Hand-over note, visit to the state civil-protection school

The school buys for all the fire and rescue brigades in the state, by open tender. It wants a small four-rotor trainer that pupils fly by its live camera picture (FPV), with satellite position hold and automatic return. The framework is for 2,000 aircraft a year.

What they need:
- 450 mm class, motor to motor across the diagonal. With the rotors turning it must stay within 620 mm square for the gates in the training hall, and within 125 mm in height for the shelves in their vans.
- Ready to fly at no more than 1.2 kg, without payload.
- Payload 200 g, a flat training load up to 15 mm thick, fixed underneath while the aircraft stands on the ground.
- 12 minutes' hover with that load. Full throttle must lift at least twice the loaded weight, so that an instructor can catch a mistake.
- It runs on the pack their other trainers use, one supplied with each aircraft: 14.8 V, 3,000 mAh, hard case 44 x 104 x 30 mm, 300 g, XT60 plug.
- The picture stays level up to 30 degrees of bank. The pilot can look from 20 degrees up to 80 degrees down. At least 720 lines must reach the screen.
- Air up to 45 °C, dust, wet grass, and now and then a shower on the way home.
- Pupils land sideways. A brigade workshop must change a broken arm in 20 minutes without soldering, and propellers without tools. A propeller must not go on the wrong rotor.
- Spares are priced line by line in the bid, so as few different ones as possible.

The lowest compliant bid wins. We need a factory cost of about 300 euros with the pack, without the transmitter.

We have our own machining, sheet-metal, plastics and board-assembly departments, and regular suppliers for castings, forgings, extrusions, composites, rubber, springs, printed parts and finishing.

The designer's answer:

**What has to be lifted, and for how long**

I budget 950 g ready to fly. Adding up the parts points nearer to 1,060 g, so I size for that, and for 1,260 g with the load. That is 12.4 N, or 3.1 N a rotor.

The 450 mm diagonal puts neighbouring motors 318 mm apart. Twelve-inch propellers would sweep 318 + 305 = 623 mm and break the 620 mm limit. Five-inch ones fit easily, but hover power goes up as the diameter goes down. I take 238 mm (9.4 inch). The swept square is 556 mm, with 80 mm between discs.

Ideal hover power is 3.1^1.5 / √(2 x 1.225 x 0.0445) = 16.5 W a rotor, 66 W in all. At an assumed 41 per cent overall that is 161 W, or 10.9 A. Using 85 per cent of 3 Ah gives 14 minutes. Five-inch propellers would need 1.9 times the power and stop at about 7.5 minutes. A second pack would bring 1,360 g, over the limit.

At 9,600 rpm I reckon 0.0865 x 1.225 x 160² x 0.238⁴ = 8.7 N a rotor, at about 0.15 N m. Four give 35 N, 2.8 times the loaded weight. Hover with the load needs 0.053 N m. A direct-drive 2312 outrunner of 800 rpm/V gives 0.095 steady and 0.15 at peak. A freshly charged pack could push thrust to 11 N, and I size the structure for that. It would need about 0.19 N m, though, so the firmware must cap the throttle until the voltage falls.

**Where the pack goes**

On top of the canopy, which ends at 101.5 mm, the 30 mm pack would reach 131.5 mm and hide the satellite receiver. So the pack lies inside the hub, between a floor plate at 34 mm and the top plate at 69.5 mm. The highest points are then the propeller hubs at 111 mm. The pack sits 14 mm aft to balance the camera, and its tail stands out behind the hub. It slides in from there between four rails, up to two stops, and drops behind a catch. A strap holds it down. The belly's sole is 19 mm above the ground, which leaves room for the load.

The top plate is the power board itself, 2 mm FR4 with heavy copper. A separate plate with a wiring harness would add a piece and hand soldering. The floor plate is bare 1.6 mm FR4, routed along with the boards. Canopy and belly are moulded PC-ABS shells, 1.5 mm thick. Plastic creeps under a screw, so brass limiters carry the frame screws' clamp through both.

**An arm that pupils will land on**

Carbon tubes would be light, but each would need a motor mount, a leg and a clamp. At 8,000 arms a year and this price, one PA6-GF30 moulding does all of it and fits any corner.

Two loads count: 11 N of lift, and a sideways landing on one foot, 0.8 x 12.4 N = 10 N. The second twists the arm by about 10 N x 67 mm = 0.67 N m. At the waist an open channel has some thirty times less torsional stiffness than a closed box. So a moulded cover closes the arm from below, with eleven pairs of wedges in the flanks to carry the shear and six screws to draw them in. In lift, the shallowest section beyond the root sees 11 N x 136 mm, about 6 MPa in the cover. I expect twice that round the holes. My estimates are 2.3 mm of lift at the motor and 1.4 degrees of twist, both still to be measured.

The speed controllers could sit in the hub, but there is no moving air under the canopy. I put one in each arm, under vents and with about half its length in the rotor's wash, lacquered, with drains in the cover.

**Motors and propellers**

The stator, magnets and two 684 bearings are bought. The base is turned from 6061. The bell cap is pressed on the shaft with 0.03 mm of interference, which stresses its 9 mm hub to about 400 MPa. 6061 would yield there, so the cap is 7075. Some 310 MPa of that is standing hoop tension, though, under which 7075-T6 can crack in the wet, so a lighter press has to be worked out before release. The flux ring is turned mild steel. Thrust goes through an E-clip and shim into the lower bearing.

The shaft ends in M6, right-handed on the anticlockwise rotors and left-handed on the others. Drag tightens each propeller, it comes off by hand, and the wrong one will not start on the thread. Propellers are moulded in PA6-GF30 round a brass insert. Our moulding does not fill a 0.4 mm trailing edge, so the tails are moulded 1 mm thick and trimmed on the mill.

**Keeping the picture level**

Levelling by cropping costs no mechanism. At 30 degrees of bank, however, a 16:9 frame shrinks to 1 / (0.866 + 1.78 x 0.5) = 0.57, so 1,080 lines become 615. That fails. I use a two-axis gimbal. The aircraft turns the view itself, so a third axis would only add cost.

Both motors are bought hollow-shaft units of 0.0025 N m. In roll, 24 g at a 13 mm radius of gyration, brought to 360 degrees/s in 0.05 s, needs 0.0005 N m. The tilt motor hangs 12 mm off the roll axis: 4.8 g x 12 = 58 g mm. A 2.6 g steel disc in the far end of the barrel takes back 48. Tilt needs less torque than roll. The fine leads' stiffness is untested.

Roll housing, yoke, camera front and end caps are PC-ABS mouldings. The camera's back is die-cast aluminium, because the image board gives off 1 W. The 9 x 3 x 1 mm pad between them costs 6 °C. Two plates with four silicone dampers isolate the gimbal. I aim for about 23 Hz against some 87 Hz from the rotors in hover. The plates are laser-cut 5052, since 2,000 a year does not pay for stamping dies.

**Wiring, assembly and repair**

The pack's 14 AWG leads plug in at the tail. Each arm has 20 AWG leads and one keyed three-pole plug, which passes the hollow root post. The receiver with its compass sits under the canopy's cap. That is still only about 13 mm higher than the arms' plugs, so the compass is to be tested at full throttle. The pack's plug, further aft but only 10 mm lower, carries the current of all four arms. The field of both has to be worked out first, and the compass moved if it is too strong. The radio lies in the belly over a grille, and its aerials stand in the rear legs.

Each arm is built complete, then screwed to the power board, which already carries the gimbal. Flight controller, floor plate, belly, canopy, pack and propellers follow. To change an arm, the propeller, pack, canopy, belly and floor plate come off: 18 screws, a few plugs and no soldering.

**Check against the brief**

- Size: met, 450 mm diagonal, 556 mm square, 111 mm high.
- Mass: to be weighed. The budget is 950 g and the estimate 1,060 g, against 1.2 kg.
- Payload: 200 g lifted by calculation, with 19 mm of height. Wet or dusty tape could drop it on someone, so two 10 mm hook-and-loop straps hold it, through slots in the belly behind the radio's grille. They are threaded before the belly goes on, and closed beside the load, as only 4 mm is left under it and the strap takes 1.2 of that. They reach round a load 57 mm wide; a wider one needs longer straps and also lies on them, with 1.6 mm left. Its centre is some 17 mm aft, which the rotors trim out.
- Hover: to be tested, 14 minutes calculated.
- Thrust: to be tested, 2.8 times the loaded weight calculated.
- Pack: fits at its nominal size, with about 0.4 mm of play a side, but only 0.5 mm in all lengthwise. The school has to be asked for the case's tolerance, and the stops and catch set to it. As it rides over the catch, it passes less than 1 mm under the screw heads of the power board.
- Camera angles: missed, as the tilt serves in hover only: 35 degrees of roll each way, 25 up and 90 down. Once the aircraft flies more than 5 degrees nose-down, the view no longer reaches 20 degrees up; more than 10 degrees nose-up, as in braking, it no longer reaches 80 down. The tilt must reach further at both ends, by the steepest angle flown each way; clearance and lead length there have to be worked out. At full roll the barrel passes about half a millimetre under the dampers' buttons. There are no end stops, so only the controller keeps them apart and the leads from winding up. Both axes need stops, on the yoke and the roll housing, which aren't in the model yet.
- Picture: 1,080 lines at the camera; the link is to be tested.
- Position hold and return: to be tested.
- 45 °C: to be tested. With ordinary transistors I reckon the speed controllers 10 °C over their parts' limits in still air, so they would rest on the rotor's wash. That is unmeasured, so I fit transistors of half the resistance at the same gate charge, at a higher price. With parts good for 85 °C or more, the rise to cure is at least 85 + 10 - 45 = 50 °C. If half the loss is ohmic, a quarter of that goes, 12 °C or more.
- Dust and wet: to be tested. The motors have only bearing shields. Lacquer on the speed controllers alone would not do, as a short elsewhere can bring the aircraft down. So the power board, the flight controller and the satellite receiver on the same 5 V supply are lacquered too, with sockets, barometer and patch aerial masked.
- Sideways landings: not shown. The 10 N above is friction under the resting weight, without impact. Sink and sideways speeds have to be agreed with the school, arm and leg worked out for them, and then drop-tested.
- Arm change: to be timed. 18 screws out and in at 15 s each make 9 minutes, plus plugs.
- Propellers: met, by hand and by thread.
- Spares: partly met. The bare arm is one moulding, but complete arms are fitted in four builds, by thread hand and aerial. So every spare arm carries an aerial, left unplugged at the front; that leaves two builds to stock, at the price of some idle aerials. The load's straps add a line.
- Cost: not costed. Moulded arms, the board as a plate, laser-cut plates and two gimbal axes serve it. Trimming the propellers and building our own motors work against it, and a bought motor should be priced.

**A view that leans with the nose**

The wider tilt asked for above is not yet in the model that follows, and holds up its release.

design.py (build123d, millimetres) builds the pieces and their assembly, and ends with product, the parts list, where each made piece names the folder of its shop programs. Its other words: bodies: what moves as one, the first standing still; joins: how the copies of a body hold; joints: a tree, each at 0 in the pose drawn; cables: drawn only; order: each copy with the way it comes from, and how far; show: about six seconds of the product at work; in_place: wound, tied or threaded where it sits; yearly: how many are made in a year; spec: the ratings, loads, sizes and flows of such a product; drives: what moves each axis; tools: tool points with their payload; balances: it walks, flies, swims or balances. Part 1 of 3:

FILE: design.py
"""450 mm FPV trainer quadcopter. The nose points to -y; an arm is drawn along its own +x."""

import functools
import math

from build123d import *


# ---- Levels of the airframe
MOTOR_RADIUS = 225
ARM_ANGLES = (225, 45, 315, 135)  # rotors 1 to 4: front right, rear left, front left, rear right
DECK = 71.5  # arm tops, power board's top and canopy rim
POST_FOOT = 34
BOARD_T, FLOOR_T = 2, 1.6
BOARD_Z, FLOOR_Z = DECK - BOARD_T, POST_FOOT - FLOOR_T
DRAFT, SHUT_OFF = 0.6, 4  # a window's edges lean by the second, where the mould's halves close on each other
POST_BOLT, TONGUE_BOLT = (54, 10.7), (44, 7)  # M2.5, along and across an arm
M25_CLEAR, M3_CLEAR = 2.8, 3.3
LIMITER_BORE, LIMITER_D, LIMITER_L, LIMITER_FLANGE = 3, 4.2, 2, (5, 0.4)  # brass bushes take the frame screws' clamp through the shells
PEG, PEG_D, PEG_L = (51.4, 8.3), 2.2, 1.4  # a post's foot is dowelled into the floor plate
INSERT_D, INSERT_L = 3.5, 4  # M2.5 heat-set insert
PILOT, TAP_CLEAR = 1.75, 2.4  # for 2.2 tapping screws
FINE_PILOT, FINE_CLEAR = 1.35, 1.9  # for 1.7 tapping screws; M1.6 passes too
BOSS_D, FINE_BOSS_D = 4.4, 3.6

# ---- Arm
ARM_WALL, ARM_EDGE = 1.8, 1
FLANK, FLANK_LIP = 2.3, 1.1  # the cover lies in a rebate of the flanks
ROOT_IN, ROOT_HALF, ROOT_R = 49.6, 15.4, 4.4
PAD_R, PAD_TOP, PAD_UNDER, PAD_BLEND = 19.3, 67, 63.8, 99  # the hollow flank runs into the pad at this angle
PAD_FLOOR = PAD_TOP - 2.4
RAMP = (190, 207)  # the deck falls to the pad
KEEL = ((78, 63.2), (205, 61.5), (208, 61.5), (214, PAD_UNDER))  # the flanks' lower edge
GUSSET = ((57.8, POST_FOOT), (58.2, 43), (61.3, 51.5), (68, 57.8), (78, 61.3), (94, 63.4))
GUSSET_LEANS, GUSSET_R = (0, 8, 34, 59, 78, 85), 7
CHANNEL_IN = 59.3  # the rebate for the power board ends and the wire channel begins
TONGUE_IN, TONGUE_T, TONGUE_BOSS = 40.4, 2.2, 6.8
TONGUE_WINDOW, WIRE_WINDOW, WINDOW_HALF, WINDOW_SILL = (48, 54), (56, 59.6), 6, 61.5  # the leads' way through tongue and post, from and to; their MR30 plug passes it
SPINE, SPINE_RISE, SPINE_FOOT, SPINE_CREST, SPINE_BLEND = (70, 189), 3.5, 6.2, 3.8, 1
SPINE_GROOVES = ((93, 109), (116, 172.5))
VENTS = ((96, 6.9), (123, 6), (150.5, 6), (180, 6.8))
VENT_L, VENT_W = 14.5, 2.2
TIE_SLOT_AT, TIE_SLOT_R, TIE_SLOT_W = 200, 3.2, 1.3
COVER_SCREWS = ((69.5, 9.7, 70), (136, 7.2, 70), (203, 11, 66.7))  # along, across, level of the head's seat
HEAD_WELL, SEAT_T, SEAT_D_UNDER, SOCKET_DEPTH, COVER_BOSS_D = 3.7, 1.1, 5.9, 0.6, 3.9  # the cover's bosses stand in sockets under the seats
SOCKET_PLAY, SOCKET_SLOTS, HOLE_SLOTS = 0.2, (0.5, 0, 0.5), (0.3, 0, 0.3)  # the middle pair locates the cover; the far sockets and holes are so much longer
COVER_T, COVER_GAP, COVER_END = 1.6, 0.1, 206.5
KEYS = (63.5, 76, 88, 100, 112, 124, 148, 160, 172, 184, 195)  # wedges of the cover, drawn into notches of the flanks, close the box against shear
KEY_L, KEY_TOP, KEY_WEDGE = 4.5, 66.6, 5
DRAINS, DRAIN = (99, 143), (10, 2)  # water and cooling air leave through the cover
COLLAR_R, COLLAR_BORE, COLLAR_TOP, COLLAR_BLEND = 16, 14.7, 74.8, 2
MOTOR_PCD = 19  # 4 x M3, the 22-series motor face
LEAD_SLOT = (9.8, 8, 4.2)  # across, length, width; the motor's plugs pass it
TUBE_AT, TUBE_D, TUBE_BORE, FOOT_H = 209, 10.7, 6.6, 2.5
FOOT_STEM, FOOT_BARB = TUBE_BORE + 0.2, TUBE_BORE + 0.5
AERIAL_D, AERIAL_L, AERIAL_WAY_Z, AERIAL_WAY_D = 3, 49, 56.3, 3.2  # a dipole stands in each rear leg; its lead leaves by a cross hole
TRUSS_T = 7.3
TRUSS = ((TUBE_AT, PAD_FLOOR + 1), (241.2, PAD_FLOOR + 1), (223.6, FOOT_H), (TUBE_AT, FOOT_H))
TRUSS_WINDOWS = (((215.6, 62.5), (237.5, 62.5), (230, 42.4)), ((214.9, 58.6), (227.3, 42), (214.9, 36.8)),
                 ((214.9, 32.6), (229.4, 38.3), (221.7, 14)), ((214.6, 23), (220.5, 7), (214.6, 7)))
WINDOW_R, WINDOW_DRAFT = 0.6, 1.5

# ---- Speed controller in the arm
ESC_AT, ESC_Z, ESC_L, ESC_W, ESC_T = 103.5, 68, 58, 17, 1  # its bare side lies up, under the vents; its parts hang below
ESC_FACE, ESC_HOLES = ESC_Z - ESC_T, (-14, 9)
ESC_FEED, ESC_SIGNAL, ESC_PHASES = (-26, 5.6), (-26.8, 0), (15, 20.2, 25.4)  # the flat pads of its leads
FEED_D, PHASE_D, PHASE_LANES = 1.8, 1.5, (1, -1, 0)
BULLET_AT, BULLET_PITCH, BULLET_Z, BULLET_D, BULLET_L = 165, 4.8, 65.6, 3.4, 18  # the motor's three plugs lie between a comb and the cover

# ---- Canopy
SHELL = 1.5
WALL_FILLET, ROOT_FILLET = SHELL / 2, 0.5  # inside corners of canopy and belly: between walls, and at the roots of ribs and bosses
ROOF = 97.5
RIM_CORNER, RIM_WAIST = (60.6, 15.1), 48.8  # a corner facet's edge (along and across its arm), and the hollow flank's middle
ROOF_CORNER, ROOF_WAIST = (39, 3), 26.8
NOSE_TIP, NOSE_HALF, NOSE_LIP, NOSE_LEDGE = -74.5, 28, 76.3, 78
NOSE_BROW = -39.3  # where the nose's slope leaves the roof
RIM_SCOOP, ROOF_SCOOP = (-13.5, 30.6, -63), (-8, 7, -57)  # the scoop starts (across the facet) and ends (x, y)
CAP_FOOT, CAP_CHAMFER, CAP_TOP, CAP_TAPER = 30, 1.6, 101.5, 14
CAP_SEAM = (0.6, 0.3)  # width and depth of the groove round its foot
RIB_FROM, RIB_W, RIB_TOP = 17, (3.4, 5.8), 100.8  # a rib widens outward
WELL_D, WELL_SEAT, WELL_ANGLE = 5.2, DECK + LIMITER_L, 25  # a well's wall runs into the shell's corner at this angle to its arm
USB_X, USB_W, USB_H = -9.6, 8.4, 3.3  # micro USB B
LAMP_Y, LAMP_D = -70.5, 2.2
GPS_SCREW, GPS_Z = 16.5, 90.8

# ---- Belly and bay
BELLY_Z = 19
BELLY_RIM = (57.3, 15, 46.7, 0.8)  # an end along and across its arm, the hollow flank's middle, the end's bulge
BELLY_SOLE, BELLY_ROUND = (52, 13, 41.5, 3.5), 7
NOSE_RELIEF = 3.5  # the front flank stands back, so that the gimbal can sway
BELLY_SEAT = FLOOR_Z - LIMITER_L
BATTERY, BATTERY_Y = (44, 104, 30), 14
BAY_HALF, BAY_NOSE, BAY_TAIL = BATTERY[0] / 2 + 0.3, BATTERY_Y - BATTERY[1] / 2 - 0.1, BATTERY_Y + BATTERY[1] / 2 + 0.3
# The pack lies between two stops, four rails and a catch. They rise from the belly, and the floor plate's slots back them
STOP_IN, STOP_T, STOP_TOP = 12, 2.4, POST_FOOT + 4
RAILS, RAIL_T, RAIL_TOP, SLOT_GAP = ((BAY_NOSE - STOP_T, -30), (29, 39)), 1.8, POST_FOOT + 7, 0.15
CATCH_HALF, CATCH_T, CATCH_RISE, CATCH_RAMP, CATCH_KEY = 8, 2, 3, 4.5, (36, 42)
STRAP_Y, STRAP_W, STRAP_T, STRAP_SLOT = 10, 20, 1.2, (24, 2.6)
GUIDE_PITCH, GUIDE_T, GUIDE_DIP = 12, 1.5, 8.5  # two hollow ribs turn the strap's end from slot to slot
RADIO, RADIO_Y, RADIO_FINS, RADIO_EAR = (42, 30, 5), -20, 4, 24.5  # its finned side lies over a grille
RADIO_Z = BELLY_Z + SHELL + 0.5 + RADIO_FINS
GRILLE, GRILLE_PITCH, GRILLE_SLOTS = (2.4, 26), 4, 9
LOAD_STRAPS, LOAD_STRAP_W, LOAD_STRAP_LAP = (10, 23.5), 10, 47  # two straps for the training load cross the sole between the ribs
LOAD_SLOT_X, LOAD_SLOT = 29.2, (11, 2.4)
FLOOR_HOLE_AT, FLOOR_HOLE_D = 45.5, 9  # cable ways at the posts, wide enough for a plug

# ---- Boards in the hub
BOARD_PLAN = (CHANNEL_IN - 0.3, 14.6, 46.6, 0)
BOARD_NOSE = (26.4, -73.6)
BOARD_WAY, BOARD_WAY_D = (0, -63), 10  # a JST SH plug of eight pins passes
LEAD_NOTCH = (49, 4.5)  # along an arm, half width; its leads slip in from the corner, with their plug on
# Angled sockets, from the row of their pins: body (width, height, from, to), nose or mouth (width, height, depth), and the plug's end
XT60_Y, XT60_PITCH, XT60_HOLE = 31.5, 7.2, 2.7
XT60_BODY, XT60_MOUTH, XT60_END = (15.5, 8.4, 2.2, 16.4), (13.6, 6.5, 7.5), 25
MR30_AT, MR30_PITCH, MR30_HOLE = (27, 2.4), 3.5, 1.9
MR30_BODY, MR30_NOSE, MR30_END = (11.5, 5.3, 4, 8), (10.3, 4, 6.1), 20
PLUG_GRIP = 0.04
BATTERY_LEAD_D, BATTERY_LEAD_Z = 3.4, 45
LINK_SOCKET, RADIO_SOCKET, GIMBAL_SOCKET, SH_PLUG_H = (15, 29), (18, -31), (0, -49), 6.3
FC_SIZE, FC_T, FC_PITCH, FC_LIFT = 40, 1.6, 30.5, 9  # 30.5 mm flight controller pattern

# ---- Rotor motor, a 2312 outrunner; levels from the base's underside
CAN_D, CAN_WALL, CAN_FROM, CAN_TO, BELL_TOP = 28, 1, 5.5, 23, 26
BASE_D, BASE_T, BASE_TUBE, BASE_TOP, BASE_BORE = 27.5, 4, 11, 21, 7.6
BASE_WINDOW = (LEAD_SLOT[0], 5, 11)  # radius, width, half angle
GROMMET_WALL, GROMMET_LIP = 0.7, 0.5
STACK_D, STACK_FROM, STACK_H, TEETH = 23, 7.5, 12, 12
STACK_TO = STACK_FROM + STACK_H
POLES, AIR_GAP = 14, 0.25
BEARING_BORE, BEARING_D, BEARING_W = 4, 9, 4  # 684
BELL_WEB, BELL_HUB, BELL_SPIGOT_BORE = 23.5, 9, 23.6
BELL_WINDOW = (9, 5, 20)  # radius, width, half angle
BELL_RIM, BELL_RIM_BORE = BELL_TOP + 0.6, 24.6
MAGNET_W, COMB_H, COMB_PLAY = 4.4, 1.5, 0.06  # fourteen fingers of the cap space the magnets
SEAT_D, PRESS = 5.5, 0.03
SHAFT_COLLAR, PROP_SEAT, PROP_THREAD, SHAFT_TOP = 8, 27, 6, 37  # M6 x 1
RELIEF_D, RELIEF_L = 4.7, 2
SHIM_T, CLIP_GROOVE, CLIP_T, SHAFT_END = 0.5, 3.2, 0.6, -2.2  # DIN 6799 size 3.2

# ---- Propeller, 9.4 x 4.1 inch; levels from its seat
HUB = ((5.9, 0), (6.5, 3), (6.8, 6.5), (6.4, 10.5), (5.1, 14), (3.1, 16.3), (0, 16.8))
PROP_INSERT_D, PROP_INSERT_L, HUB_ROOM = 8, 10, 14
# radius, leading edge ahead, trailing edge behind, their levels, thickness, and the trailing edge's thickness
BLADE = ((5, 3, 3.4, 7.6, 4.6, 3.4, 1.2), (10, 5.4, 6.8, 8.5, 2.6, 3.2, 1.1), (17, 8, 12.3, 9.2, 0.1, 2.8, 1), (27, 9.5, 16.5, 9.5, -1.4, 2.5, 0.6),
         (37, 9.2, 15.3, 9.3, 0.3, 2.3, 0.4), (50, 8.2, 13.3, 9.2, 2.6, 2, 0.4), (70, 6.5, 10.6, 9.2, 5.1, 1.7, 0.4), (90, 5, 8, 9.4, 7, 1.4, 0.4),
         (110, 3.6, 5.8, 9.3, 7.9, 1.2, 0.4), (119, 2.6, 4.6, 9.2, 8.2, 1.15, 0.4))
BLADE_CAMBER, BLADE_STATIONS, TIP_ROUND = 0.04, 24, 4
BLADE_NOSE = (0.75, 1)  # half an ellipse, long and thick: the finest nose that fills
CREST, CHORD_STEPS = 1 / 3, [(k / 10) ** 2 for k in range(11)]  # shares of the chord: the thickest place, and points that crowd at the nose
PROP_ANGLES = (2, -3, -1, 0)

# ---- Gimbal; its pieces are drawn about the point where the two axes cross
GIMBAL = (0, -72.6, 38)
TILT, TILT_DOWN, ROLL = 25, 90, 35
BARREL_R, BARREL_HALF, BARREL_SEAM, SEAM_GAP, THIN = 10.5, 20, 13, 0.4, 1.2
HOOD_X, HOOD_L, HOOD_H, HOOD_OUT, HOOD_BLEND = -7, 22.5, 15.5, 12.2, 1
LENS_X, LENS_D, GLASS_T = -3.2, 10, 0.8
END_CAP_R, END_CAP_SEAT, END_CAP_T = 9.35, 9.5, 1
CAMERA_SCREWS, CAMERA_BOARD_Y, CAMERA_SEAT = ((-10, -5), (2.4, 5)), 3.5, 5.7
HEAT_PAD = (9, 3, 1)  # the image board's heat goes through a soft pad into the aluminium back
WEIGHT_D, WEIGHT_T, WEIGHT_BORE = 17, 1.5, 3  # a steel disc behind the right end cap balances the tilt motor about the roll axis; its bore clears the cap's gate
GM_D, GM_L, GM_PCD, GM_BORE, GM_WALL = 14.5, 8, 9, 2.6, 1.4  # gimbal motor and the walls it is screwed to
TILT_MOTOR_X, YOKE_Y, YOKE_T, YOKE_HALF = 8, 12, 1.4, 4.6
ROLL_MOTOR_Y = YOKE_Y + YOKE_T
DRUM_R, DRUM_SEAM, DRUM_END = 10, 16.2, 24.5
NECK_HALF, NECK_SCREW, NECK_HOLE_L = 7.2, (4.7, 20.4), 10
LEAD_WAY, NECK_WINDOW = 4, (13.5, 18.5)  # the leads' groove in yoke and housing, and their window through the neck
PLATE_T, GIMBAL_PLATE_Z, DAMPER_PLATE_Z = 1.2, 59.2, 65.8
GIMBAL_PLATE, DAMPER_PLATE, PLATES_Y = (37, 30), (46, 30), -63.3
DAMPER_PITCH, DAMPERS_Y = (25, 17), -66  # centred over the mass that hangs on them
DAMPER_HOLE, DAMPER_BALL, DAMPER_WALL, DAMPER_BUTTON = 3.6, 8.4, 0.5, (5.4, 0.7)
HANGER_PITCH, HANGERS_Y, SPACER_D = (38, 16), -60, 6  # through screws, on spacers, into clinch nuts under the damper plate
CLINCH_SHANK, CLINCH_BODY = (4.2, 0.9), (6.3, 1.5)  # M2.5
DRIVER, DRIVER_Y = (13, 13, 3.5), -69.8
BUSH_Y, BUSH_BORE, BUSH_HOLE, BUSH_RIM = -59.6, 3.6, 5, (6.6, 0.8)  # the grommet for the gimbal's leads


def polar(radius, angle):
    return radius * math.cos(math.radians(angle)), radius * math.sin(math.radians(angle))


def turned(point, angle):
    """A point of an arm's own frame in the aircraft's."""
    c, s = polar(1, angle)
    return (point[0] * c - point[1] * s, point[0] * s + point[1] * c, *point[2:])


def pair(point):
    return [(point[0], side * point[1], *point[2:]) for side in (1, -1)]


def at_arms(point):
    return [turned(p, angle) for angle in ARM_ANGLES for p in pair(point)]


def grid(pitch, y=0):
    return [(i * pitch[0] / 2, y + j * pitch[1] / 2) for i in (-1, 1) for j in (-1, 1)]


def slope(angle):
    return math.tan(math.radians(angle))


def drafted(sketch, start, end, angle=DRAFT, plane=Plane.XY):
    """The sketch, laid at one level and drawn to another, narrowing by the draft."""
    way = plane.z_dir * math.copysign(1, end - start)
    with BuildPart() as prism:
        extrude(plane.offset(start) * sketch, amount=abs(end - start), dir=way)
        if angle:
            flanks = [f for f in prism.faces() if abs(f.normal_at().dot(way)) < 0.5]
            draft(flanks, Plane(plane.offset(start).origin, z_dir=way), angle)
    return prism.part


def pins(points, d, start, end, angle=DRAFT, plane=Plane.XY):
    """Round bosses or core pins, d across at their start."""
    tip = d / 2 - abs(end - start) * slope(angle)
    with BuildPart() as row:
        with Locations(*[plane.location * Pos(*p[:2]) for p in points]):
            add(lathe([(0, start), (d / 2, start), (tip, end), (0, end)]))
    return row.part


def polygon(points, radius=0):
    with BuildSketch() as figure:
        with BuildLine():
            Polyline(*points, close=True)
        make_face()
        if radius:
            fillet(figure.vertices(), radius)
    return figure.sketch


def oblong(width, height, radius=0, at=(0, 0)):
    with BuildSketch() as figure:
        with Locations(at):
            RectangleRounded(width, height, radius) if radius else Rectangle(width, height)
    return figure.sketch


def stadium(length, width, at=(0, 0), angle=0):
    with BuildSketch() as figure:
        with Locations(at):
            SlotOverall(length, width, rotation=angle)
    return figure.sketch


def arc_slots(radius, width, half_angle, angles, at=(0, 0)):
    with BuildSketch() as slots:
        for angle in angles:
            with BuildLine(mode=Mode.PRIVATE) as way:
                CenterArc(at, radius, angle - half_angle, 2 * half_angle)
            SlotArc(way.edge(), width)
    return slots.sketch


def across(profile, half, plane=Plane.XZ):
    """A side profile, drawn out to both sides."""
    with BuildPart() as prism:
        extrude(plane * profile, amount=half, both=True)
    return prism.part


def lathe(points):
    """A profile of (radius, z), revolved about z."""
    with BuildPart() as solid:
        revolve(Plane.XZ * polygon(points), Axis.Z)
    return solid.part


def ring(bore, outside, start, end):
    return lathe([(bore / 2, start), (outside / 2, start), (outside / 2, end), (bore / 2, end)])


def creases(solid, edges, least=20):
    """Those of the edges along which the solid's faces turn by more than the least angle."""
    faces = [(face, set(face.edges())) for face in solid.faces()]
    normals = lambda edge: [face.normal_at(edge @ 0.5) for face, rim in faces if edge in rim]
    return [edge for edge in edges if len(both := normals(edge)) == 2 and both[0].get_angle(both[1]) > least]


# ---------------------------------------------------------------- Arm


def arm_plan(inset=0):
    """The arm seen from above: square root, waisted flanks, round pad."""
    x, y = polar(PAD_R - inset, PAD_BLEND)
    root, half = ROOT_IN + inset, ROOT_HALF - inset
    with BuildSketch() as plan:
        with BuildLine():
            for side in (1, -1):
                TangentArc((MOTOR_RADIUS + x, side * y), (root, side * (half + 0.4)), tangent=(-y, side * x))
            ThreePointArc((MOTOR_RADIUS + x, y), (MOTOR_RADIUS + PAD_R - inset, 0), (MOTOR_RADIUS + x, -y))
            Line((root, half + 0.4), (root, -half - 0.4))
        make_face()
        fillet(plan.vertices().group_by(Axis.X)[0], ROOT_R)
    return plan.sketch


def arm_side(sink=0, lift=0):
    """The arm seen from the side, without its post; sink lowers the deck, lift raises the keel."""
    return polygon([(40, DECK - sink), (RAMP[0], DECK - sink), (RAMP[1], PAD_TOP - sink), (250, PAD_TOP - sink), (250, PAD_UNDER + lift),
                    *[(x, z + lift) for x, z in KEEL[::-1]], (40, KEEL[0][1] + lift)])


@functools.cache
def gusset(inset=0):
    """The root's post, which sweeps up into the keel; its outer corners are rounded."""
    curve = [(x - inset * math.cos(math.radians(lean)), z + inset * math.sin(math.radians(lean))) for (x, z), lean in zip(GUSSET, GUSSET_LEANS)]
    with BuildPart() as post:
        with BuildSketch(Plane.XZ):
            with BuildLine():
                Spline(*curve)
                Polyline(curve[-1], (curve[-1][0], DECK + 1), (40, DECK + 1), (40, POST_FOOT), curve[0])
            make_face()
        extrude(amount=ROOT_HALF + 0.8 - inset, both=True)
        fillet(post.edges().filter_by(GeomType.BSPLINE), GUSSET_R - inset)
        split(bisect_by=Plane.XY.offset(DECK - 1.5), keep=Keep.BOTTOM)
    return post.part


@functools.cache
def arm_skin():
    with BuildPart() as skin:
        add(across(arm_side(), 30))
        add(gusset())
        add(drafted(arm_plan(), DECK + 0.5, POST_FOOT - 1), mode=Mode.INTERSECT)
        top = skin.faces().filter_by(lambda f: f.geom_type == GeomType.PLANE and f.normal_at().Z > 0.9)
        fillet([e for e in top.edges() if e.geom_type != GeomType.LINE and e.bounding_box().max.X > CHANNEL_IN], ARM_EDGE)
        under = skin.faces().filter_by(Plane.XY).filter_by_position(Axis.Z, PAD_UNDER - 0.1, PAD_UNDER + 0.1)
        fillet([e for e in under.edges() if e.geom_type != GeomType.LINE], ARM_EDGE)
    return skin.part


def channel_plan(wall, start=CHANNEL_IN):
    """The wire channel's opening, from the post to the pad's rim."""
    with BuildSketch() as plan:
        add(arm_plan(wall))
        add(oblong(100, 100, at=(start - 50, 0)), mode=Mode.SUBTRACT)
    return plan.sketch


@functools.cache
def under_arm(inset=0):
    """All that lies above the arm's underside, or inset above it."""
    with BuildPart() as body:
        add(across(arm_side(lift=inset), 30))
        add(gusset(inset))
    return body.part


def keys(top):
    """The cover's wedges, drawn out across the arm."""
    head, foot = KEY_L / 2 - (top - KEY_TOP) * slope(KEY_WEDGE), KEY_L / 2 + (KEY_TOP - 50) * slope(KEY_WEDGE)
    with BuildPart() as row:
        with Locations(*[(x, 0) for x in KEYS]):
            add(across(polygon([(-foot, 50), (foot, 50), (head, top), (-head, top)]), 30))
    return row.part


def cover_seat():
    """The flanks' rebate, with the notches for the wedges."""
    with BuildPart() as rebate:
        add(drafted(channel_plan(FLANK_LIP), POST_FOOT + 8, KEY_TOP + 0.4))
        split(bisect_by=Plane.YZ.offset(COVER_END + 0.5), keep=Keep.BOTTOM)
        add(under_arm(COVER_T) - keys(KEY_TOP + 0.2), mode=Mode.SUBTRACT)
    return rebate.part


@functools.cache
def arm_channel():
    ceiling = DECK - ARM_WALL
    with BuildPart() as room:
        add(drafted(channel_plan(FLANK), POST_FOOT + 8, DECK))
        add(across(polygon([(50, 40), (250, 40), (250, PAD_FLOOR), (RAMP[1] + 2, PAD_FLOOR), (RAMP[0], ceiling), (CHANNEL_IN + 4, ceiling),
                            (CHANNEL_IN + 2, BOARD_Z - 1.5), (50, BOARD_Z - 1.5)]), 30), mode=Mode.INTERSECT)
    return room.part


def spine(wall=0):
    """The arched spine on the deck; with wall, the groove under it."""
    with BuildSketch() as arch:
        with BuildLine():
            ThreePointArc((SPINE[0], DECK - wall), (sum(SPINE) / 2, DECK + SPINE_RISE - wall), (SPINE[1], DECK - wall))
            Polyline((SPINE[1], DECK - wall), (SPINE[1], DECK - wall - 1), (SPINE[0], DECK - wall - 1), (SPINE[0], DECK - wall))
        make_face()
    foot, crest, blend = (SPINE_FOOT, SPINE_CREST, SPINE_BLEND) if not wall else (2.8, 1.8, 0)
    level, top = DECK - wall, DECK + SPINE_RISE + 0.1
    with BuildSketch() as section:
        with BuildLine():
            for side in (1, -1):
                toe, knee = (side * (foot / 2 + blend), level), (side * (foot / 2 - blend / 3), level + blend)
                Polyline((0, DECK - 4), (toe[0], DECK - 4), toe)
                if blend:
                    RadiusArc(toe, knee, side * 1.8 * blend)
                Polyline(knee, (side * crest / 2, top), (0, top))
        make_face()
    with BuildPart() as body:
        add(across(arch.sketch, 5))
        add(across(section.sketch, 250, Plane.YZ), mode=Mode.INTERSECT)
    return body.part


def truss_window(points, side, reach=TRUSS_T):
    """Half of a window in the leg, widening outward from the middle plane."""
    grown = reach * slope(WINDOW_DRAFT)
    with BuildSketch() as mouth:
        add(polygon(points, WINDOW_R))
        offset(amount=grown)
    return drafted(mouth.sketch, -side * reach, 0, WINDOW_DRAFT, Plane.XZ)


@functools.cache
def leg():
    top, thin = PAD_FLOOR + 1, TRUSS_T / 2 - (PAD_FLOOR - FOOT_H) * slope(DRAFT)
    with BuildPart() as strut:
        add(across(polygon(TRUSS), TRUSS_T))
        fillet(strut.edges().filter_by(Axis.Y).group_by(Axis.Z)[0].sort_by(Axis.X)[-1], 2.5)
        add(across(polygon([(-TRUSS_T / 2, top), (TRUSS_T / 2, top), (thin, FOOT_H - 1), (-thin, FOOT_H - 1)]), 250, Plane.YZ), mode=Mode.INTERSECT)
        for window in TRUSS_WINDOWS:
            for side in (1, -1):
                add(truss_window(window, side), mode=Mode.SUBTRACT)
        add(pins([(TUBE_AT, 0)], TUBE_D, top + 0.8, FOOT_H))
        # Small gusset on the tube's inner side
        add(drafted(oblong(5, 2, at=(TUBE_AT - 5.5, 0)), top + 1.5, 50) & across(polygon([(200, 70), (201.3, 60), (204.6, 50.5), (207, 50.5), (207, 70)]), 5))
    return strut.part


def collar():
    """The wall round the motor's foot, blended into the pad."""
    foot = COLLAR_R + 0.1
    with BuildPart() as wall:
        with BuildSketch(Plane.XZ):
            with BuildLine():
                toe, knee = (foot + COLLAR_BLEND, PAD_TOP), (foot, PAD_TOP + COLLAR_BLEND)
                RadiusArc(toe, knee, COLLAR_BLEND + 0.1)
                Polyline(knee, (COLLAR_R, COLLAR_TOP), (0, COLLAR_TOP), (0, PAD_TOP - 0.5), (toe[0], PAD_TOP - 0.5), toe)
            make_face()
        revolve(axis=Axis.Z)
        fillet(wall.edges().group_by(Axis.Z)[-1], 0.5)
    return wall.part


def leg_bore():
    return pins([(TUBE_AT, 0)], TUBE_BORE, FOOT_H, PAD_FLOOR - 0.5, 0.5)


def aerial_way(reach=TUBE_D):
    """The cross hole at the top of the leg's tube, widening outward."""
    return pins([(TUBE_AT, AERIAL_WAY_Z)], AERIAL_WAY_D + 2 * reach * slope(DRAFT), reach, 0, DRAFT, Plane.XZ)


def wire_window():
    """The leads' way through the post's wall, widening from its sill."""
    start, end = WIRE_WINDOW
    return drafted(oblong(end - start, 2 * WINDOW_HALF, at=((start + end) / 2, 0)), WINDOW_SILL, DECK + 1, -SHUT_OFF)


def slotted(points, d, longer, start, end, angle=DRAFT):
    """Bosses or core pins that are longer along the arm than across it."""
    if not longer:
        return pins(points, d, start, end, angle)
    with BuildPart() as row:
        with Locations(*points):
            add(drafted(stadium(d + longer, d), start, end, angle))
    return row.part


def motor_holes(at=0):
    return [(at + x, y) for x, y in (polar(MOTOR_PCD / 2, 45 + 90 * k) for k in range(4))]


def make_arm():
    pad, esc = [(MOTOR_RADIUS, 0)], [(ESC_AT + x, 0) for x in ESC_HOLES]
    with BuildPart() as arm:
        add(arm_skin())
        add(arm_channel(), mode=Mode.SUBTRACT)
        add(cover_seat(), mode=Mode.SUBTRACT)
        add(spine())
        for start, end in SPINE_GROOVES:
            add(spine(ARM_WALL - 0.1) & drafted(oblong(end - start, 9, at=((start + end) / 2, 0)), 60, 80), mode=Mode.SUBTRACT)
        # Root: rebate for the power board, tongue, hollow post and wire window
        add(across(polygon([(30, BOARD_Z), (CHANNEL_IN, BOARD_Z), (CHANNEL_IN, 80), (30, 80)]), 30), mode=Mode.SUBTRACT)
        add(drafted(oblong(20, 13.6, 1.2, (POST_BOLT[0] - 7.4, 0)), POST_FOOT - 1, DECK), mode=Mode.SUBTRACT)
        tongue = [(TONGUE_IN, 10.6), (POST_BOLT[0] - 2, 14), (POST_BOLT[0] - 2, -14), (TONGUE_IN, -10.6)]
        add(drafted(polygon(tongue, 2), BOARD_Z, BOARD_Z - TONGUE_T))
        add(pins(pair(TONGUE_BOLT), TONGUE_BOSS, BOARD_Z - 1, BOARD_Z - INSERT_L - 0.5))
        start, end = TONGUE_WINDOW
        add(drafted(oblong(end - start, 2 * WINDOW_HALF, at=((start + end) / 2, 0)), DECK + 1, WINDOW_SILL, 0), mode=Mode.SUBTRACT)
        add(wire_window(), mode=Mode.SUBTRACT)
        add(pins(pair(TONGUE_BOLT) + pair(POST_BOLT), INSERT_D, DECK, BOARD_Z - INSERT_L - 1, 0), mode=Mode.SUBTRACT)
        add(pins(pair(POST_BOLT), INSERT_D, POST_FOOT, POST_FOOT + INSERT_L + 1, 0), mode=Mode.SUBTRACT)
        add(pins(pair(POST_BOLT), INSERT_D - 0.1, POST_FOOT, DECK), mode=Mode.SUBTRACT)
        add(pins(pair(PEG), PEG_D, POST_FOOT + 0.5, POST_FOOT - PEG_L, 0))
        # Wells of the cover's screws, with a socket under each; bosses for the speed controller
        for (x, y, seat), socket_slot, hole_slot in zip(COVER_SCREWS, SOCKET_SLOTS, HOLE_SLOTS):
            places, joint = pair((x, y)), seat - SEAT_T
            add(slotted(places, SEAT_D_UNDER, socket_slot, seat + 0.4, joint - SOCKET_DEPTH))
            add(slotted(places, COVER_BOSS_D + SOCKET_PLAY, socket_slot, 55, joint), mode=Mode.SUBTRACT)
            add(pins(places, HEAD_WELL, DECK + 1, seat), mode=Mode.SUBTRACT)
            add(slotted(places, FINE_CLEAR, hole_slot, seat + 1, joint - 1, 0), mode=Mode.SUBTRACT)
        add(pins(esc, FINE_BOSS_D, DECK - 0.3, ESC_Z))
        add(pins(esc, FINE_PILOT, DECK + 1, ESC_FACE, 0), mode=Mode.SUBTRACT)
        # Comb for the motor's plugs; it runs up to the roof of the spine's groove
        slot, crown = BULLET_D / 2 + 0.1, BULLET_Z + BULLET_D / 2 + 0.1
        comb, comb_root = oblong(1.5, 3 * BULLET_PITCH + 1.4, at=(BULLET_AT, 0)), DECK - 0.3
        add(drafted(comb, comb_root, BULLET_Z - 0.8))
        add(drafted(comb, comb_root, DECK + SPINE_RISE, -DRAFT) & spine())
        for y in (lane * BULLET_PITCH for lane in PHASE_LANES):
            seat = polygon([(y - slot - 0.1, 60), (y + slot + 0.1, 60), (y + slot, crown), (y - slot, crown)], 1.5)
            extrude(Plane.YZ.offset(BULLET_AT) * seat, amount=1, both=True, mode=Mode.SUBTRACT)
        # Vents and the slots for a cable tie
        for vent in VENTS:
            for place in pair(vent):
                add(drafted(oblong(VENT_L, VENT_W, 0.5, place), DECK + 1, DECK - ARM_WALL - 0.5, 0), mode=Mode.SUBTRACT)
        add(drafted(arc_slots(TIE_SLOT_R, TIE_SLOT_W, 38, (90, 270), (TIE_SLOT_AT, 0)), DECK, PAD_FLOOR, 0), mode=Mode.SUBTRACT)
        # Motor pad and leg
        with Locations(*pad):
            add(collar())
        add(leg())
        add(pins(pad, 11.6, PAD_FLOOR + 1, PAD_FLOOR - 1.4))
        add(pins(pad, 2 * COLLAR_BORE + 0.2, COLLAR_TOP + 1, PAD_TOP, 1), mode=Mode.SUBTRACT)
        add(pins(pad, SHAFT_COLLAR + 0.4, PAD_TOP + 1, PAD_FLOOR - 0.3), mode=Mode.SUBTRACT)
        add(pins(motor_holes(MOTOR_RADIUS), M3_CLEAR, PAD_TOP + 1, PAD_FLOOR - 0.1, 0), mode=Mode.SUBTRACT)
        for place in pair((MOTOR_RADIUS, LEAD_SLOT[0])):
            add(drafted(stadium(*LEAD_SLOT[1:], place), PAD_TOP + 1, PAD_FLOOR - 0.1, 0), mode=Mode.SUBTRACT)
        add(leg_bore(), mode=Mode.SUBTRACT)
        add(aerial_way(), mode=Mode.SUBTRACT)
    return arm.part


def cover_plan():
    with BuildSketch() as plan:
        add(channel_plan(FLANK_LIP + COVER_GAP + 0.25, CHANNEL_IN + 0.5))
        add(oblong(100, 100, at=(COVER_END + 50, 0)), mode=Mode.SUBTRACT)
        add(oblong(20, TUBE_D + 1, 2, (TUBE_AT + 1.5, 0)), mode=Mode.SUBTRACT)
    return plan.sketch


def make_arm_cover():
    """Closes the wire channel to a box, flush with the keel, and follows the gusset."""
    with BuildPart() as wedges:
        add(keys(KEY_TOP) & under_arm(COVER_T / 2))
        add(drafted(channel_plan(FLANK_LIP + COVER_GAP + 0.2), 51.5, KEY_TOP + 1), mode=Mode.INTERSECT)
        add(drafted(channel_plan(FLANK + 0.25), KEY_TOP + 1, 50), mode=Mode.SUBTRACT)
    with BuildPart() as cover:
        add(under_arm())
        add(under_arm(COVER_T), mode=Mode.SUBTRACT)
        add(drafted(cover_plan(), KEY_TOP, 51.5), mode=Mode.INTERSECT)
        add(wedges.part)
        for x, y, seat in COVER_SCREWS:
            add(pins(pair((x, y)), COVER_BOSS_D, 55, seat - SEAT_T) & under_arm(COVER_T / 2))
            add(pins(pair((x, y)), FINE_PILOT, seat, seat - 5.7, 0), mode=Mode.SUBTRACT)
        for x in DRAINS:
            add(drafted(stadium(*DRAIN, (x, 0)), KEY_TOP, 60, 0), mode=Mode.SUBTRACT)
    return cover.part


def make_foot():
    """A hollow rubber plug, with two barbs on its stem; its bore grips an aerial."""
    stem, barb, socket = FOOT_STEM / 2, FOOT_BARB / 2, AERIAL_D / 2 - 0.05
    with BuildPart() as foot:
        add(lathe([(0, 0), (3.6, 0), (4.3, 0.7), (4.4, FOOT_H), (stem, FOOT_H), (stem, 4), (barb, 4.2), (stem, 5.4), (stem, 6.2), (barb, 6.4), (stem - 0.1, 8),
                   (stem - 0.5, 8.6), (socket + 0.2, 8.6), (socket, 8), (socket - 0.05, FOOT_H), (0, FOOT_H)]))
    return foot.part


# ---------------------------------------------------------------- Hub


def hub_plan(along, half, waist, bulge, inset=0, radius=0, relief=0):
    """Four ends, one to each arm, with hollow flanks between them; the front one is deeper by the relief."""
    end = (along - inset, half - 0.55 * inset)
    with BuildSketch() as plan:
        with BuildLine():
            for angle in ARM_ANGLES:
                left, right = (turned(p, angle) for p in pair(end))
                ThreePointArc(left, polar(end[0] + bulge, angle), right) if bulge else Line(left, right)
                middle = waist - inset - (relief if angle == ARM_ANGLES[0] else 0)
                ThreePointArc(turned(end, angle), polar(middle, angle + 45), turned((end[0], -end[1]), angle + 90))
        make_face()
        if radius:
            fillet(plan.vertices(), radius)
    return plan.sketch


def canopy_plan(z, inset):
    """The canopy's outline at one level: corner facets, hollow flanks and tail, and the scoops that run into the nose."""
    mix = lambda low, high: low + (high - low) * (z - DECK) / (ROOF - DECK)
    along, half = mix(RIM_CORNER[0], ROOF_CORNER[0]) - inset, mix(RIM_CORNER[1], ROOF_CORNER[1]) - 0.5 * inset
    waist = mix(RIM_WAIST, ROOF_WAIST) - inset
    start, x, y = (mix(*ends) for ends in zip(RIM_SCOOP, ROOF_SCOOP))
    front, rear, tail, crease = turned((along, half), -45), turned((along, -half), 45), turned((along, half), 45), turned((along, start), -45)
    with BuildSketch() as plan:
        with BuildLine():
            for side in (1, -1):
                to = lambda p: (side * p[0], p[1])
                Line(to(rear), to(tail))
                ThreePointArc(to(rear), (side * waist, 0), to(front))
                Line(to(front), to(crease))
                TangentArc(to((x - inset, y)), to(crease), tangent=(0, 1))
                Line(to((x - inset, y)), to((x - inset, NOSE_TIP - 5)))
            ThreePointArc(tail, (0, waist), (-tail[0], tail[1]))
            Line((x - inset, NOSE_TIP - 5), (inset - x, NOSE_TIP - 5))
        make_face()
    return Plane.XY.offset(z) * plan.sketch


def canopy_facets(wall):
    """The faceted dome, under the roof and the nose's slope."""
    rim, tip = DECK - bool(wall), NOSE_TIP + wall
    roof = [(tip + 0.8, rim), (70, rim), (70, ROOF - wall), (NOSE_BROW + 0.3 * wall, ROOF - wall), (tip + 0.9, NOSE_LIP + 0.6 - 0.6 * wall)]
    with BuildPart() as dome:
        loft([canopy_plan(z, 1.35 * wall) for z in (rim, ROOF + 0.5)], ruled=True)
        add(across(polygon(roof), 90, Plane.YZ), mode=Mode.INTERSECT)
    return dome.part


def nose(wall):
    """What is cut from the dome beside the nose, and the nose's ledge."""
    rim, tip, half = DECK - bool(wall), NOSE_TIP + wall, NOSE_HALF - wall
    cheek = turned((RIM_CORNER[0], -RIM_CORNER[1]), -45)[1] + wall
    ledge = [(tip - 1, rim), (cheek + 8, rim), (cheek + 8, NOSE_LEDGE - wall), (tip - 1, NOSE_LIP - wall)]
    cheeks = [drafted(oblong(30, 40, at=(side * (half + 13.9), cheek - 20)), ROOF, rim - 1, 1) for side in (1, -1)]
    return cheeks, across(polygon(ledge), 40, Plane.YZ) & drafted(oblong(2 * half, 40, 1.5 - wall / 2, (0, tip + 20)), rim, ROOF, 2)


@functools.cache
def canopy_body(wall=0):
    """The canopy as a solid, less the wall all round."""
    cheeks, ledge = nose(wall)
    with BuildPart() as body:
        add(canopy_facets(wall))
        add(cheeks, mode=Mode.SUBTRACT)
        add(ledge)
    return body.part


def corner_slots(width, reach, start, end, angle=DRAFT):
    """A slot from each frame screw out through the shell's corner."""
    with BuildPart() as slots:
        for arm_angle in ARM_ANGLES:
            for side, screw_at in zip((1, -1), pair(POST_BOLT)):
                way = arm_angle + side * WELL_ANGLE
                middle = tuple(a + b for a, b in zip(turned(screw_at, arm_angle), polar(reach / 2, way)))
                add(drafted(stadium(width + reach, width, middle, way), start, end, angle))
    return slots.part


GPS_BOSSES = [(side * GPS_SCREW, 0) for side in (1, -1)]


def canopy_room():
    """The room inside the canopy, round the wells and the GPS's bosses; its edges are rounded"""
    cheeks, ledge = nose(SHELL)
    foot, mouth, ceiling = CAP_FOOT - 2 * SHELL, ROOF - 0.5, CAP_TOP - SHELL
    with BuildPart() as under_cap:
        loft([Plane.XY.offset(z) * oblong(foot + 2 * grown, foot + 2 * grown, 2 + grown)
              for z, grown in ((ROOF - 3, 0.05), (mouth, 0), (ceiling, (mouth - ceiling) * slope(CAP_TAPER)))], ruled=True)
        fillet(under_cap.edges().group_by(Axis.Z)[-1], WALL_FILLET)
    with BuildPart() as under_ledge:
        add(ledge)
        fillet(under_ledge.faces().sort_by(Axis.Z)[-1].edges().sort_by(Axis.Y)[:-1], ROOT_FILLET)
    with BuildPart() as room:
        add(canopy_facets(SHELL))
        fillet(creases(room.part, room.edges().filter_by_position(Axis.Z, DECK, ROOF)), WALL_FILLET)
        add(corner_slots(WELL_D + 2.8, 8, ROOF, DECK - 2, 1), mode=Mode.SUBTRACT)
        fillet(creases(room.part, room.edges(Select.NEW).filter_by_position(Axis.Z, DECK - 0.9, ROOF)), WALL_FILLET)
        add(pins(GPS_BOSSES, BOSS_D, ROOF - 1, GPS_Z), mode=Mode.SUBTRACT)
        fillet(room.edges(Select.NEW), ROOT_FILLET)
        add(cheeks, mode=Mode.SUBTRACT)
        add(under_ledge.part - corner_slots(WELL_D + 2.8, 8, ROOF, DECK - 2, 1))
        add(under_cap.part)
    return room.part


def cap_plan(width):
    with BuildSketch() as square:
        Rectangle(width, width)
        chamfer(square.vertices(), CAP_CHAMFER)
    return square.sketch


def socket_notch():
    """Where the battery's socket looks out of the tail."""
    return drafted(oblong(XT60_BODY[0] + 1.5, 20, at=(0, RIM_WAIST - 5)), DECK - 1, DECK + XT60_BODY[1] + 0.5, 1)


def usb_notch():
    """Where the USB socket looks out of the nose; it is USB_W wide at its top."""
    return drafted(oblong(USB_W, 4, at=(USB_X, NOSE_TIP + 1.5)), DECK + USB_H, DECK - 1, -SHUT_OFF)


def make_canopy():
    wells = at_arms(POST_BOLT)
    with BuildPart() as canopy:
        add(canopy_body())
        add(drafted(cap_plan(CAP_FOOT), ROOF - 0.5, CAP_TOP, CAP_TAPER))
        with BuildSketch(Plane.XY.offset(ROOF - CAP_SEAM[1])):
            for width, mode in ((CAP_FOOT + 2 * CAP_SEAM[0], Mode.ADD), (CAP_FOOT - 0.2, Mode.SUBTRACT)):
                add(cap_plan(width), mode=mode)
        extrude(amount=CAP_SEAM[1] + 0.1, mode=Mode.SUBTRACT)
        end = ROOF_CORNER[0] - 0.2
        rib = drafted(polygon([*pair((RIB_FROM, RIB_W[0] / 2))[::-1], *pair((end + 1, RIB_W[1] / 2))]), ROOF - 0.5, CAP_TOP, 8) & across(
            polygon([(RIB_FROM, ROOF - 1), (end, ROOF - 1), (end - 0.4, ROOF + 0.4), (RIB_FROM, RIB_TOP + 0.3)]), 5)
        with PolarLocations(0, 4, 45):
            add(rib)
        add(canopy_room(), mode=Mode.SUBTRACT)
        # Screw wells in the corner facets
        add(pins(wells, WELL_D + 0.5, ROOF, WELL_SEAT), mode=Mode.SUBTRACT)
        add(pins(wells, LIMITER_D, WELL_SEAT + 1, DECK - 1, 0), mode=Mode.SUBTRACT)
        # Holes for the GPS's screws
        add(pins(GPS_BOSSES, PILOT, ROOF - 0.8, GPS_Z, 0), mode=Mode.SUBTRACT)
        # Notch for the battery's socket in the tail; USB notch and lamp hole in the nose
        add(socket_notch(), mode=Mode.SUBTRACT)
        add(usb_notch(), mode=Mode.SUBTRACT)
        add(pins([(0, LAMP_Y)], LAMP_D + 0.2, ROOF, DECK + 1, 0), mode=Mode.SUBTRACT)
    return canopy.part


@functools.cache
def belly_body(wall=0):
    """The belly as a solid; with wall, the room inside it."""
    def level(z):
        mix = lambda low, high: low + (high - low) * (z - BELLY_Z) / (FLOOR_Z - BELLY_Z)
        return Plane.XY.offset(z) * hub_plan(*map(mix, BELLY_SOLE, BELLY_RIM), 1.06 * wall, BELLY_ROUND - wall, NOSE_RELIEF)

    with BuildPart() as body:
        loft([level(BELLY_Z + wall), level(FLOOR_Z + bool(wall))], ruled=True)
        fillet(body.faces().sort_by(Axis.Z)[0].edges(), 2.2 - wall)
    return body.part


def belly_notches(width, top):
    """The screws' notches, open to the outside at each corner."""
    return corner_slots(width, 6, BELLY_Z - 1, top)


def both_sides(x, y):
    """Two boxes, (width, length, middle), from limits on the aircraft's left."""
    return [(x[1] - x[0], y[1] - y[0], (side * sum(x) / 2, sum(y) / 2)) for side in (1, -1)]


STOPS = both_sides((STOP_IN, BAY_HALF + RAIL_T), (BAY_NOSE - STOP_T, BAY_NOSE))
SIDE_RAILS = [box for y in RAILS for box in both_sides((BAY_HALF, BAY_HALF + RAIL_T), y)]
CATCH_KEYS = both_sides((CATCH_HALF - RAIL_T, CATCH_HALF), CATCH_KEY)
STRAP_X = BATTERY[0] / 2 + STRAP_T
RADIO_SCREWS = [(side * RADIO_EAR, RADIO_Y) for side in (1, -1)]

def tail_catch():
    """A ribbed tongue with a lip behind the pack; the pack rides up the ribs' ramps, and is lifted to come out."""
    root, lip, top = BELLY_SOLE[2] - 2, BAY_TAIL + CATCH_T, POST_FOOT + CATCH_RISE
    end = lip + CATCH_RAMP
    side = polygon([(root, BELLY_Z + 1), (root + 3, BELLY_Z + 1), (end, FLOOR_Z - 2.5), (end, FLOOR_Z), (end - 0.3, POST_FOOT - 0.3), (lip - 0.5, top),
                    (BAY_TAIL + 0.1, top), (BAY_TAIL, FLOOR_Z), (root, FLOOR_Z)])
    with BuildPart() as catch:
        for width, length, place in both_sides((CATCH_HALF - RAIL_T, CATCH_HALF), (root - 1, end + 1)):
            for level in (BELLY_Z, top + 1):
                add(drafted(oblong(width, length, at=place), FLOOR_Z, level))
        add(drafted(oblong(2 * CATCH_HALF - 1, lip - root, at=(0, (root + lip) / 2)), FLOOR_Z, FLOOR_Z - SHELL))
        add(drafted(oblong(2 * CATCH_HALF - 1, CATCH_T + 1, at=(0, lip - (CATCH_T + 1) / 2)), FLOOR_Z, top + 1))
        add(across(side, CATCH_HALF + 1, Plane.YZ), mode=Mode.INTERSECT)
        under_tongue = catch.edges().filter_by(Axis.Y).filter_by_position(Axis.Z, FLOOR_Z - SHELL - 0.1, FLOOR_Z - SHELL + 0.1)
        lip_foot = catch.edges().filter_by(Axis.X).filter_by_position(Axis.Y, BAY_TAIL - 0.05, BAY_TAIL + 0.05)
        fillet(under_tongue + lip_foot, WALL_FILLET)
    return catch.part


def strap_guide(y):
    reach = STRAP_X + STRAP_SLOT[1] / 2
    with BuildPart() as guide:
        add(drafted(oblong(2 * reach + 5, GUIDE_T, at=(0, y)), BELLY_Z + 1, FLOOR_Z - 0.2))
        with BuildSketch(Plane.XZ.offset(-y)):
            with Locations((0, FLOOR_Z + 1)):
                Ellipse(reach, GUIDE_DIP + 1)
        extrude(amount=GUIDE_T, both=True, mode=Mode.SUBTRACT)
    return guide.part


def bay_ribs(boxes, top):
    """Ribs from the belly's sole, sized to pass the floor plate's slots."""
    grown = 2 * (POST_FOOT - BELLY_Z - 1) * slope(DRAFT) - SLOT_GAP
    with BuildPart() as ribs:
        for width, length, place in boxes:
            add(drafted(oblong(width + grown, length + grown, 0.6, place), BELLY_Z + 1, top))
    return ribs.part


@functools.cache
def bay_corners():
    """Each stop and the rail beside it, blended into each other and into the sole."""
    with BuildPart() as corners:
        add(bay_ribs(STOPS, STOP_TOP))
        add(bay_ribs(SIDE_RAILS[:2], RAIL_TOP))
        fillet(corners.edges().filter_by(lambda e: abs((e % 0).Z) > 0.9 and abs((e @ 0).Y - BAY_NOSE) < 0.3 and abs(abs((e @ 0).X) - BAY_HALF) < 0.3), ROOT_FILLET)
        add(drafted(oblong(100, 100), BELLY_Z, BELLY_Z + SHELL, 0))
        fillet(corners.edges(Select.NEW), ROOT_FILLET)
    return corners.part


def belly_room():
    """The room inside the belly, round its notches, ribs and bosses; its edges are rounded"""
    above = FLOOR_Z + 2
    ties = [(width, 3 * length, (x, y + length)) for width, length, (x, y) in CATCH_KEYS]  # the catch's keys run on into the tail's wall
    features = [(belly_notches(WELL_D + 3, above), WALL_FILLET), (bay_ribs(SIDE_RAILS[2:] + ties, above), ROOT_FILLET),
                *[(strap_guide(STRAP_Y + side * GUIDE_PITCH / 2), ROOT_FILLET) for side in (1, -1)],
                (pins(RADIO_SCREWS, BOSS_D + 0.1, BELLY_Z + 1, RADIO_Z + 1), ROOT_FILLET)]
    with BuildPart() as room:
        add(belly_body(SHELL))
        for feature, radius in features:
            add(feature, mode=Mode.SUBTRACT)
            fillet(creases(room.part, room.edges(Select.NEW).filter_by_position(Axis.Z, BELLY_Z, FLOOR_Z)), radius)
        add(bay_corners(), mode=Mode.SUBTRACT)
    return room.part


def make_belly():
    with BuildPart() as belly:
        add(belly_body())
        add(tail_catch())
        add(belly_room(), mode=Mode.SUBTRACT)
        add(belly_notches(WELL_D + 0.2, BELLY_SEAT), mode=Mode.SUBTRACT)
        add(pins(at_arms(POST_BOLT), LIMITER_D, BELLY_SEAT - 1, FLOOR_Z + 1, 0), mode=Mode.SUBTRACT)
        # Stops, rails and the catch's keys rise through the floor plate
        for ribs in (bay_corners(), bay_ribs(SIDE_RAILS[2:], RAIL_TOP), bay_ribs(CATCH_KEYS, POST_FOOT - 0.2)):
            add(split(ribs, Plane.XY.offset(FLOOR_Z), mode=Mode.PRIVATE))
        # Holes for the radio's screws, the grille under its fins, and the slots for the load's straps
        add(pins(RADIO_SCREWS, PILOT, RADIO_Z + 2, BELLY_Z + 1.3, 0), mode=Mode.SUBTRACT)
        with BuildSketch(Plane.XY.offset(BELLY_Z)):
            with Locations((0, RADIO_Y)):
                with GridLocations(GRILLE_PITCH, 0, GRILLE_SLOTS, 1):
                    SlotOverall(GRILLE[1], GRILLE[0], rotation=90)
            with Locations(*[(side * LOAD_SLOT_X, y) for side in (1, -1) for y in LOAD_STRAPS]):
                SlotOverall(*LOAD_SLOT, rotation=90)
        extrude(amount=SHELL, mode=Mode.SUBTRACT)
    return belly.part


def floor_plan():
    with BuildSketch() as plan:
        add(hub_plan(*BELLY_RIM, radius=BELLY_ROUND, relief=NOSE_RELIEF))
        with Locations(*at_arms(POST_BOLT)):
            Circle(M25_CLEAR / 2, mode=Mode.SUBTRACT)
        with Locations(*at_arms(PEG)):
            Circle((PEG_D + 0.05) / 2, mode=Mode.SUBTRACT)
        with PolarLocations(FLOOR_HOLE_AT, 4, 45):
            Circle(FLOOR_HOLE_D / 2, mode=Mode.SUBTRACT)
        with Locations((STRAP_X, STRAP_Y), (-STRAP_X, STRAP_Y)):
            SlotOverall(*STRAP_SLOT, rotation=90, mode=Mode.SUBTRACT)
        # The radio's warm air rises through these
        with Locations((36, 0), (-36, 0)):
            SlotOverall(36, 9, rotation=90, mode=Mode.SUBTRACT)
        # A slot is longer than its rib, for the router's round corners
        for width, length, place in STOPS + SIDE_RAILS + CATCH_KEYS:
            ends = (4 * SLOT_GAP + 0.2, 2 * SLOT_GAP)[::1 if width > length else -1]
            add(oblong(width + ends[0], length + ends[1], 0.6, place), mode=Mode.SUBTRACT)
    return plan.sketch


def make_floor_plate():
    with BuildPart() as plate:
        extrude(floor_plan(), amount=FLOOR_T)
    return plate.part


HANGERS, FC_HOLES = grid(HANGER_PITCH, HANGERS_Y), grid((FC_PITCH, FC_PITCH))
# An arm's socket lies in that arm's quarter, and opens toward the nose or the tail: (x, y, angle)
ARM_SOCKETS = [(math.copysign(MR30_AT[0], x), math.copysign(MR30_AT[1], y), 0 if y > 0 else 180) for x, y in (polar(1, angle) for angle in ARM_ANGLES)]


def power_board_plan():
    start, half = LEAD_NOTCH
    with BuildSketch() as plan:
        add(hub_plan(*BOARD_PLAN))
        add(oblong(2 * BOARD_NOSE[0], 40, at=(0, BOARD_NOSE[1] + 20)))
        with PolarLocations(start + 10, 4, 45):
            Rectangle(20, 2 * half, mode=Mode.SUBTRACT)
        fillet(plan.vertices(), 1.5)
        with Locations(*at_arms(POST_BOLT), *at_arms(TONGUE_BOLT), *HANGERS):
            Circle(M25_CLEAR / 2, mode=Mode.SUBTRACT)
        with Locations(*FC_HOLES):
            Circle(M3_CLEAR / 2, mode=Mode.SUBTRACT)
        with Locations(BOARD_WAY):
            Circle(BOARD_WAY_D / 2, mode=Mode.SUBTRACT)
    return plan.sketch


def make_power_board():
    with BuildPart() as board:
        extrude(power_board_plan(), amount=BOARD_T)
        with Locations((0, XT60_Y, BOARD_T)):
            with GridLocations(XT60_PITCH, 0, 2, 1):
                Hole(XT60_HOLE / 2)
        with Locations(*[(x, y, BOARD_T) for x, y, _ in ARM_SOCKETS]):
            with GridLocations(MR30_PITCH, 0, 3, 1):
                Hole(MR30_HOLE / 2)
    return board.part


def flight_controller_plan():
    with BuildSketch() as plan:
        RectangleRounded(FC_SIZE, FC_SIZE, 4)
        with Locations(*FC_HOLES):
            Circle(M3_CLEAR / 2, mode=Mode.SUBTRACT)
    return plan.sketch


def make_flight_controller():
    with BuildPart() as board:
        extrude(flight_controller_plan(), amount=FC_T)
    return board.part


def speed_controller_plan():
    with BuildSketch() as plan:
        RectangleRounded(ESC_L, ESC_W, 1.5)
        with Locations(*[(x, 0) for x in ESC_HOLES]):
            Circle(FINE_CLEAR / 2, mode=Mode.SUBTRACT)
    return plan.sketch


def make_speed_controller():
    with BuildPart() as board:
        extrude(speed_controller_plan(), amount=ESC_T)
    return board.part


# ---------------------------------------------------------------- Rotor motor and propeller

EDGE = 0.3  # lead-in chamfers
SHOULDER_D, STATOR_SEAT_D = BASE_TUBE + 2, BASE_TUBE - 0.04  # the stator is glued on
BEARING_SEAT_D = BEARING_D - 0.01  # N7 for a 684 bearing


def base_profile():
    seat, bore, tube, rim = BEARING_SEAT_D / 2, BASE_BORE / 2, STATOR_SEAT_D / 2, BASE_D / 2
    return [(seat + EDGE, 0), (rim - EDGE, 0), (rim, EDGE), (rim, BASE_T), (SHOULDER_D / 2, BASE_T), (SHOULDER_D / 2, STACK_FROM), (tube, STACK_FROM),
            (tube, BASE_TOP - EDGE), (tube - EDGE, BASE_TOP), (seat + EDGE, BASE_TOP), (seat, BASE_TOP - EDGE), (seat, BASE_TOP - BEARING_W),
            (bore, BASE_TOP - BEARING_W), (bore, BEARING_W), (seat, BEARING_W), (seat, EDGE)]


def make_motor_base():
    with BuildPart() as base:
        add(lathe(base_profile()))
        extrude(arc_slots(*BASE_WINDOW, range(0, 360, 90)), amount=BASE_T, mode=Mode.SUBTRACT)
        add(pins(motor_holes(), 3, 0, BASE_T, 0), mode=Mode.SUBTRACT)
    return base.part


BELL_ROUND, BELL_HUB_Z, BELL_SPIGOT_D = 1, BASE_TOP + 0.6, CAN_D - 2 * CAN_WALL - 0.03  # the flux ring is glued on
CAN_BREAK, COMB_END, COMB_SLOT = 0.2, STACK_TO - COMB_H, MAGNET_W + COMB_PLAY


def make_bell_cap():
    """The finished bell is balanced to G6.3, with epoxy putty in the corner of the cap's recess"""
    rim, spigot, bore = CAN_D / 2, BELL_SPIGOT_D / 2, SEAT_D / 2
    with BuildPart() as cap:
        add(lathe([(bore, BELL_HUB_Z), (BELL_HUB / 2, BELL_HUB_Z), (BELL_HUB / 2, BELL_WEB), (BELL_SPIGOT_BORE / 2, BELL_WEB),
                   (BELL_SPIGOT_BORE / 2, COMB_END), (spigot - EDGE, COMB_END), (spigot, COMB_END + EDGE), (spigot, CAN_TO), (rim, CAN_TO),
                   (rim, BELL_RIM), (BELL_RIM_BORE / 2, BELL_RIM), (BELL_RIM_BORE / 2, BELL_TOP), (bore + EDGE, BELL_TOP), (bore, BELL_TOP - EDGE)]))
        fillet(cap.edges().group_by(Axis.Z)[-1].sort_by(SortBy.RADIUS)[-1], BELL_ROUND)
        extrude(Plane.XY.offset(BELL_WEB) * arc_slots(*BELL_WINDOW, range(45, 360, 90)), amount=BELL_TOP, mode=Mode.SUBTRACT)
        with BuildSketch(Plane.XY.offset(COMB_END)):
            with PolarLocations(spigot - 1, POLES):
                Rectangle(3, COMB_SLOT)
        extrude(amount=COMB_H, mode=Mode.SUBTRACT)
    return cap.part


def make_flux_ring():
    outer, inner = CAN_D / 2, CAN_D / 2 - CAN_WALL
    with BuildPart() as can:
        add(lathe([(inner, CAN_FROM), (outer - EDGE, CAN_FROM), (outer, CAN_FROM + EDGE), (outer, CAN_TO - CAN_BREAK), (outer - CAN_BREAK, CAN_TO),
                   (inner + EDGE, CAN_TO), (inner, CAN_TO - EDGE)]))
    return can.part


GROOVE_TOP = -SHIM_T
GROOVE_BOTTOM = GROOVE_TOP - CLIP_T - 0.05
JOURNAL_D = BEARING_BORE
SEAT_LEAD, THREAD_LEAD = (0.2, 0.5), 0.7


def make_shaft():
    """Both hands have this shape; only the thread differs."""
    journal, seat, thread = JOURNAL_D / 2, (SEAT_D + PRESS) / 2, PROP_THREAD / 2
    with BuildPart() as shaft:
        add(lathe([(0, SHAFT_END), (journal - EDGE, SHAFT_END), (journal, SHAFT_END + EDGE), (journal, GROOVE_BOTTOM), (CLIP_GROOVE / 2, GROOVE_BOTTOM),
                   (CLIP_GROOVE / 2, GROOVE_TOP), (journal, GROOVE_TOP), (journal, BASE_TOP), (seat - SEAT_LEAD[0], BASE_TOP),
                   (seat, BASE_TOP + SEAT_LEAD[1]), (seat, BELL_TOP),
                   (SHAFT_COLLAR / 2, BELL_TOP), (SHAFT_COLLAR / 2, PROP_SEAT), (RELIEF_D / 2, PROP_SEAT), (RELIEF_D / 2, PROP_SEAT + RELIEF_L),
                   (thread, PROP_SEAT + RELIEF_L), (thread, SHAFT_TOP - THREAD_LEAD), (thread - THREAD_LEAD, SHAFT_TOP), (0, SHAFT_TOP)]))
    return shaft.part
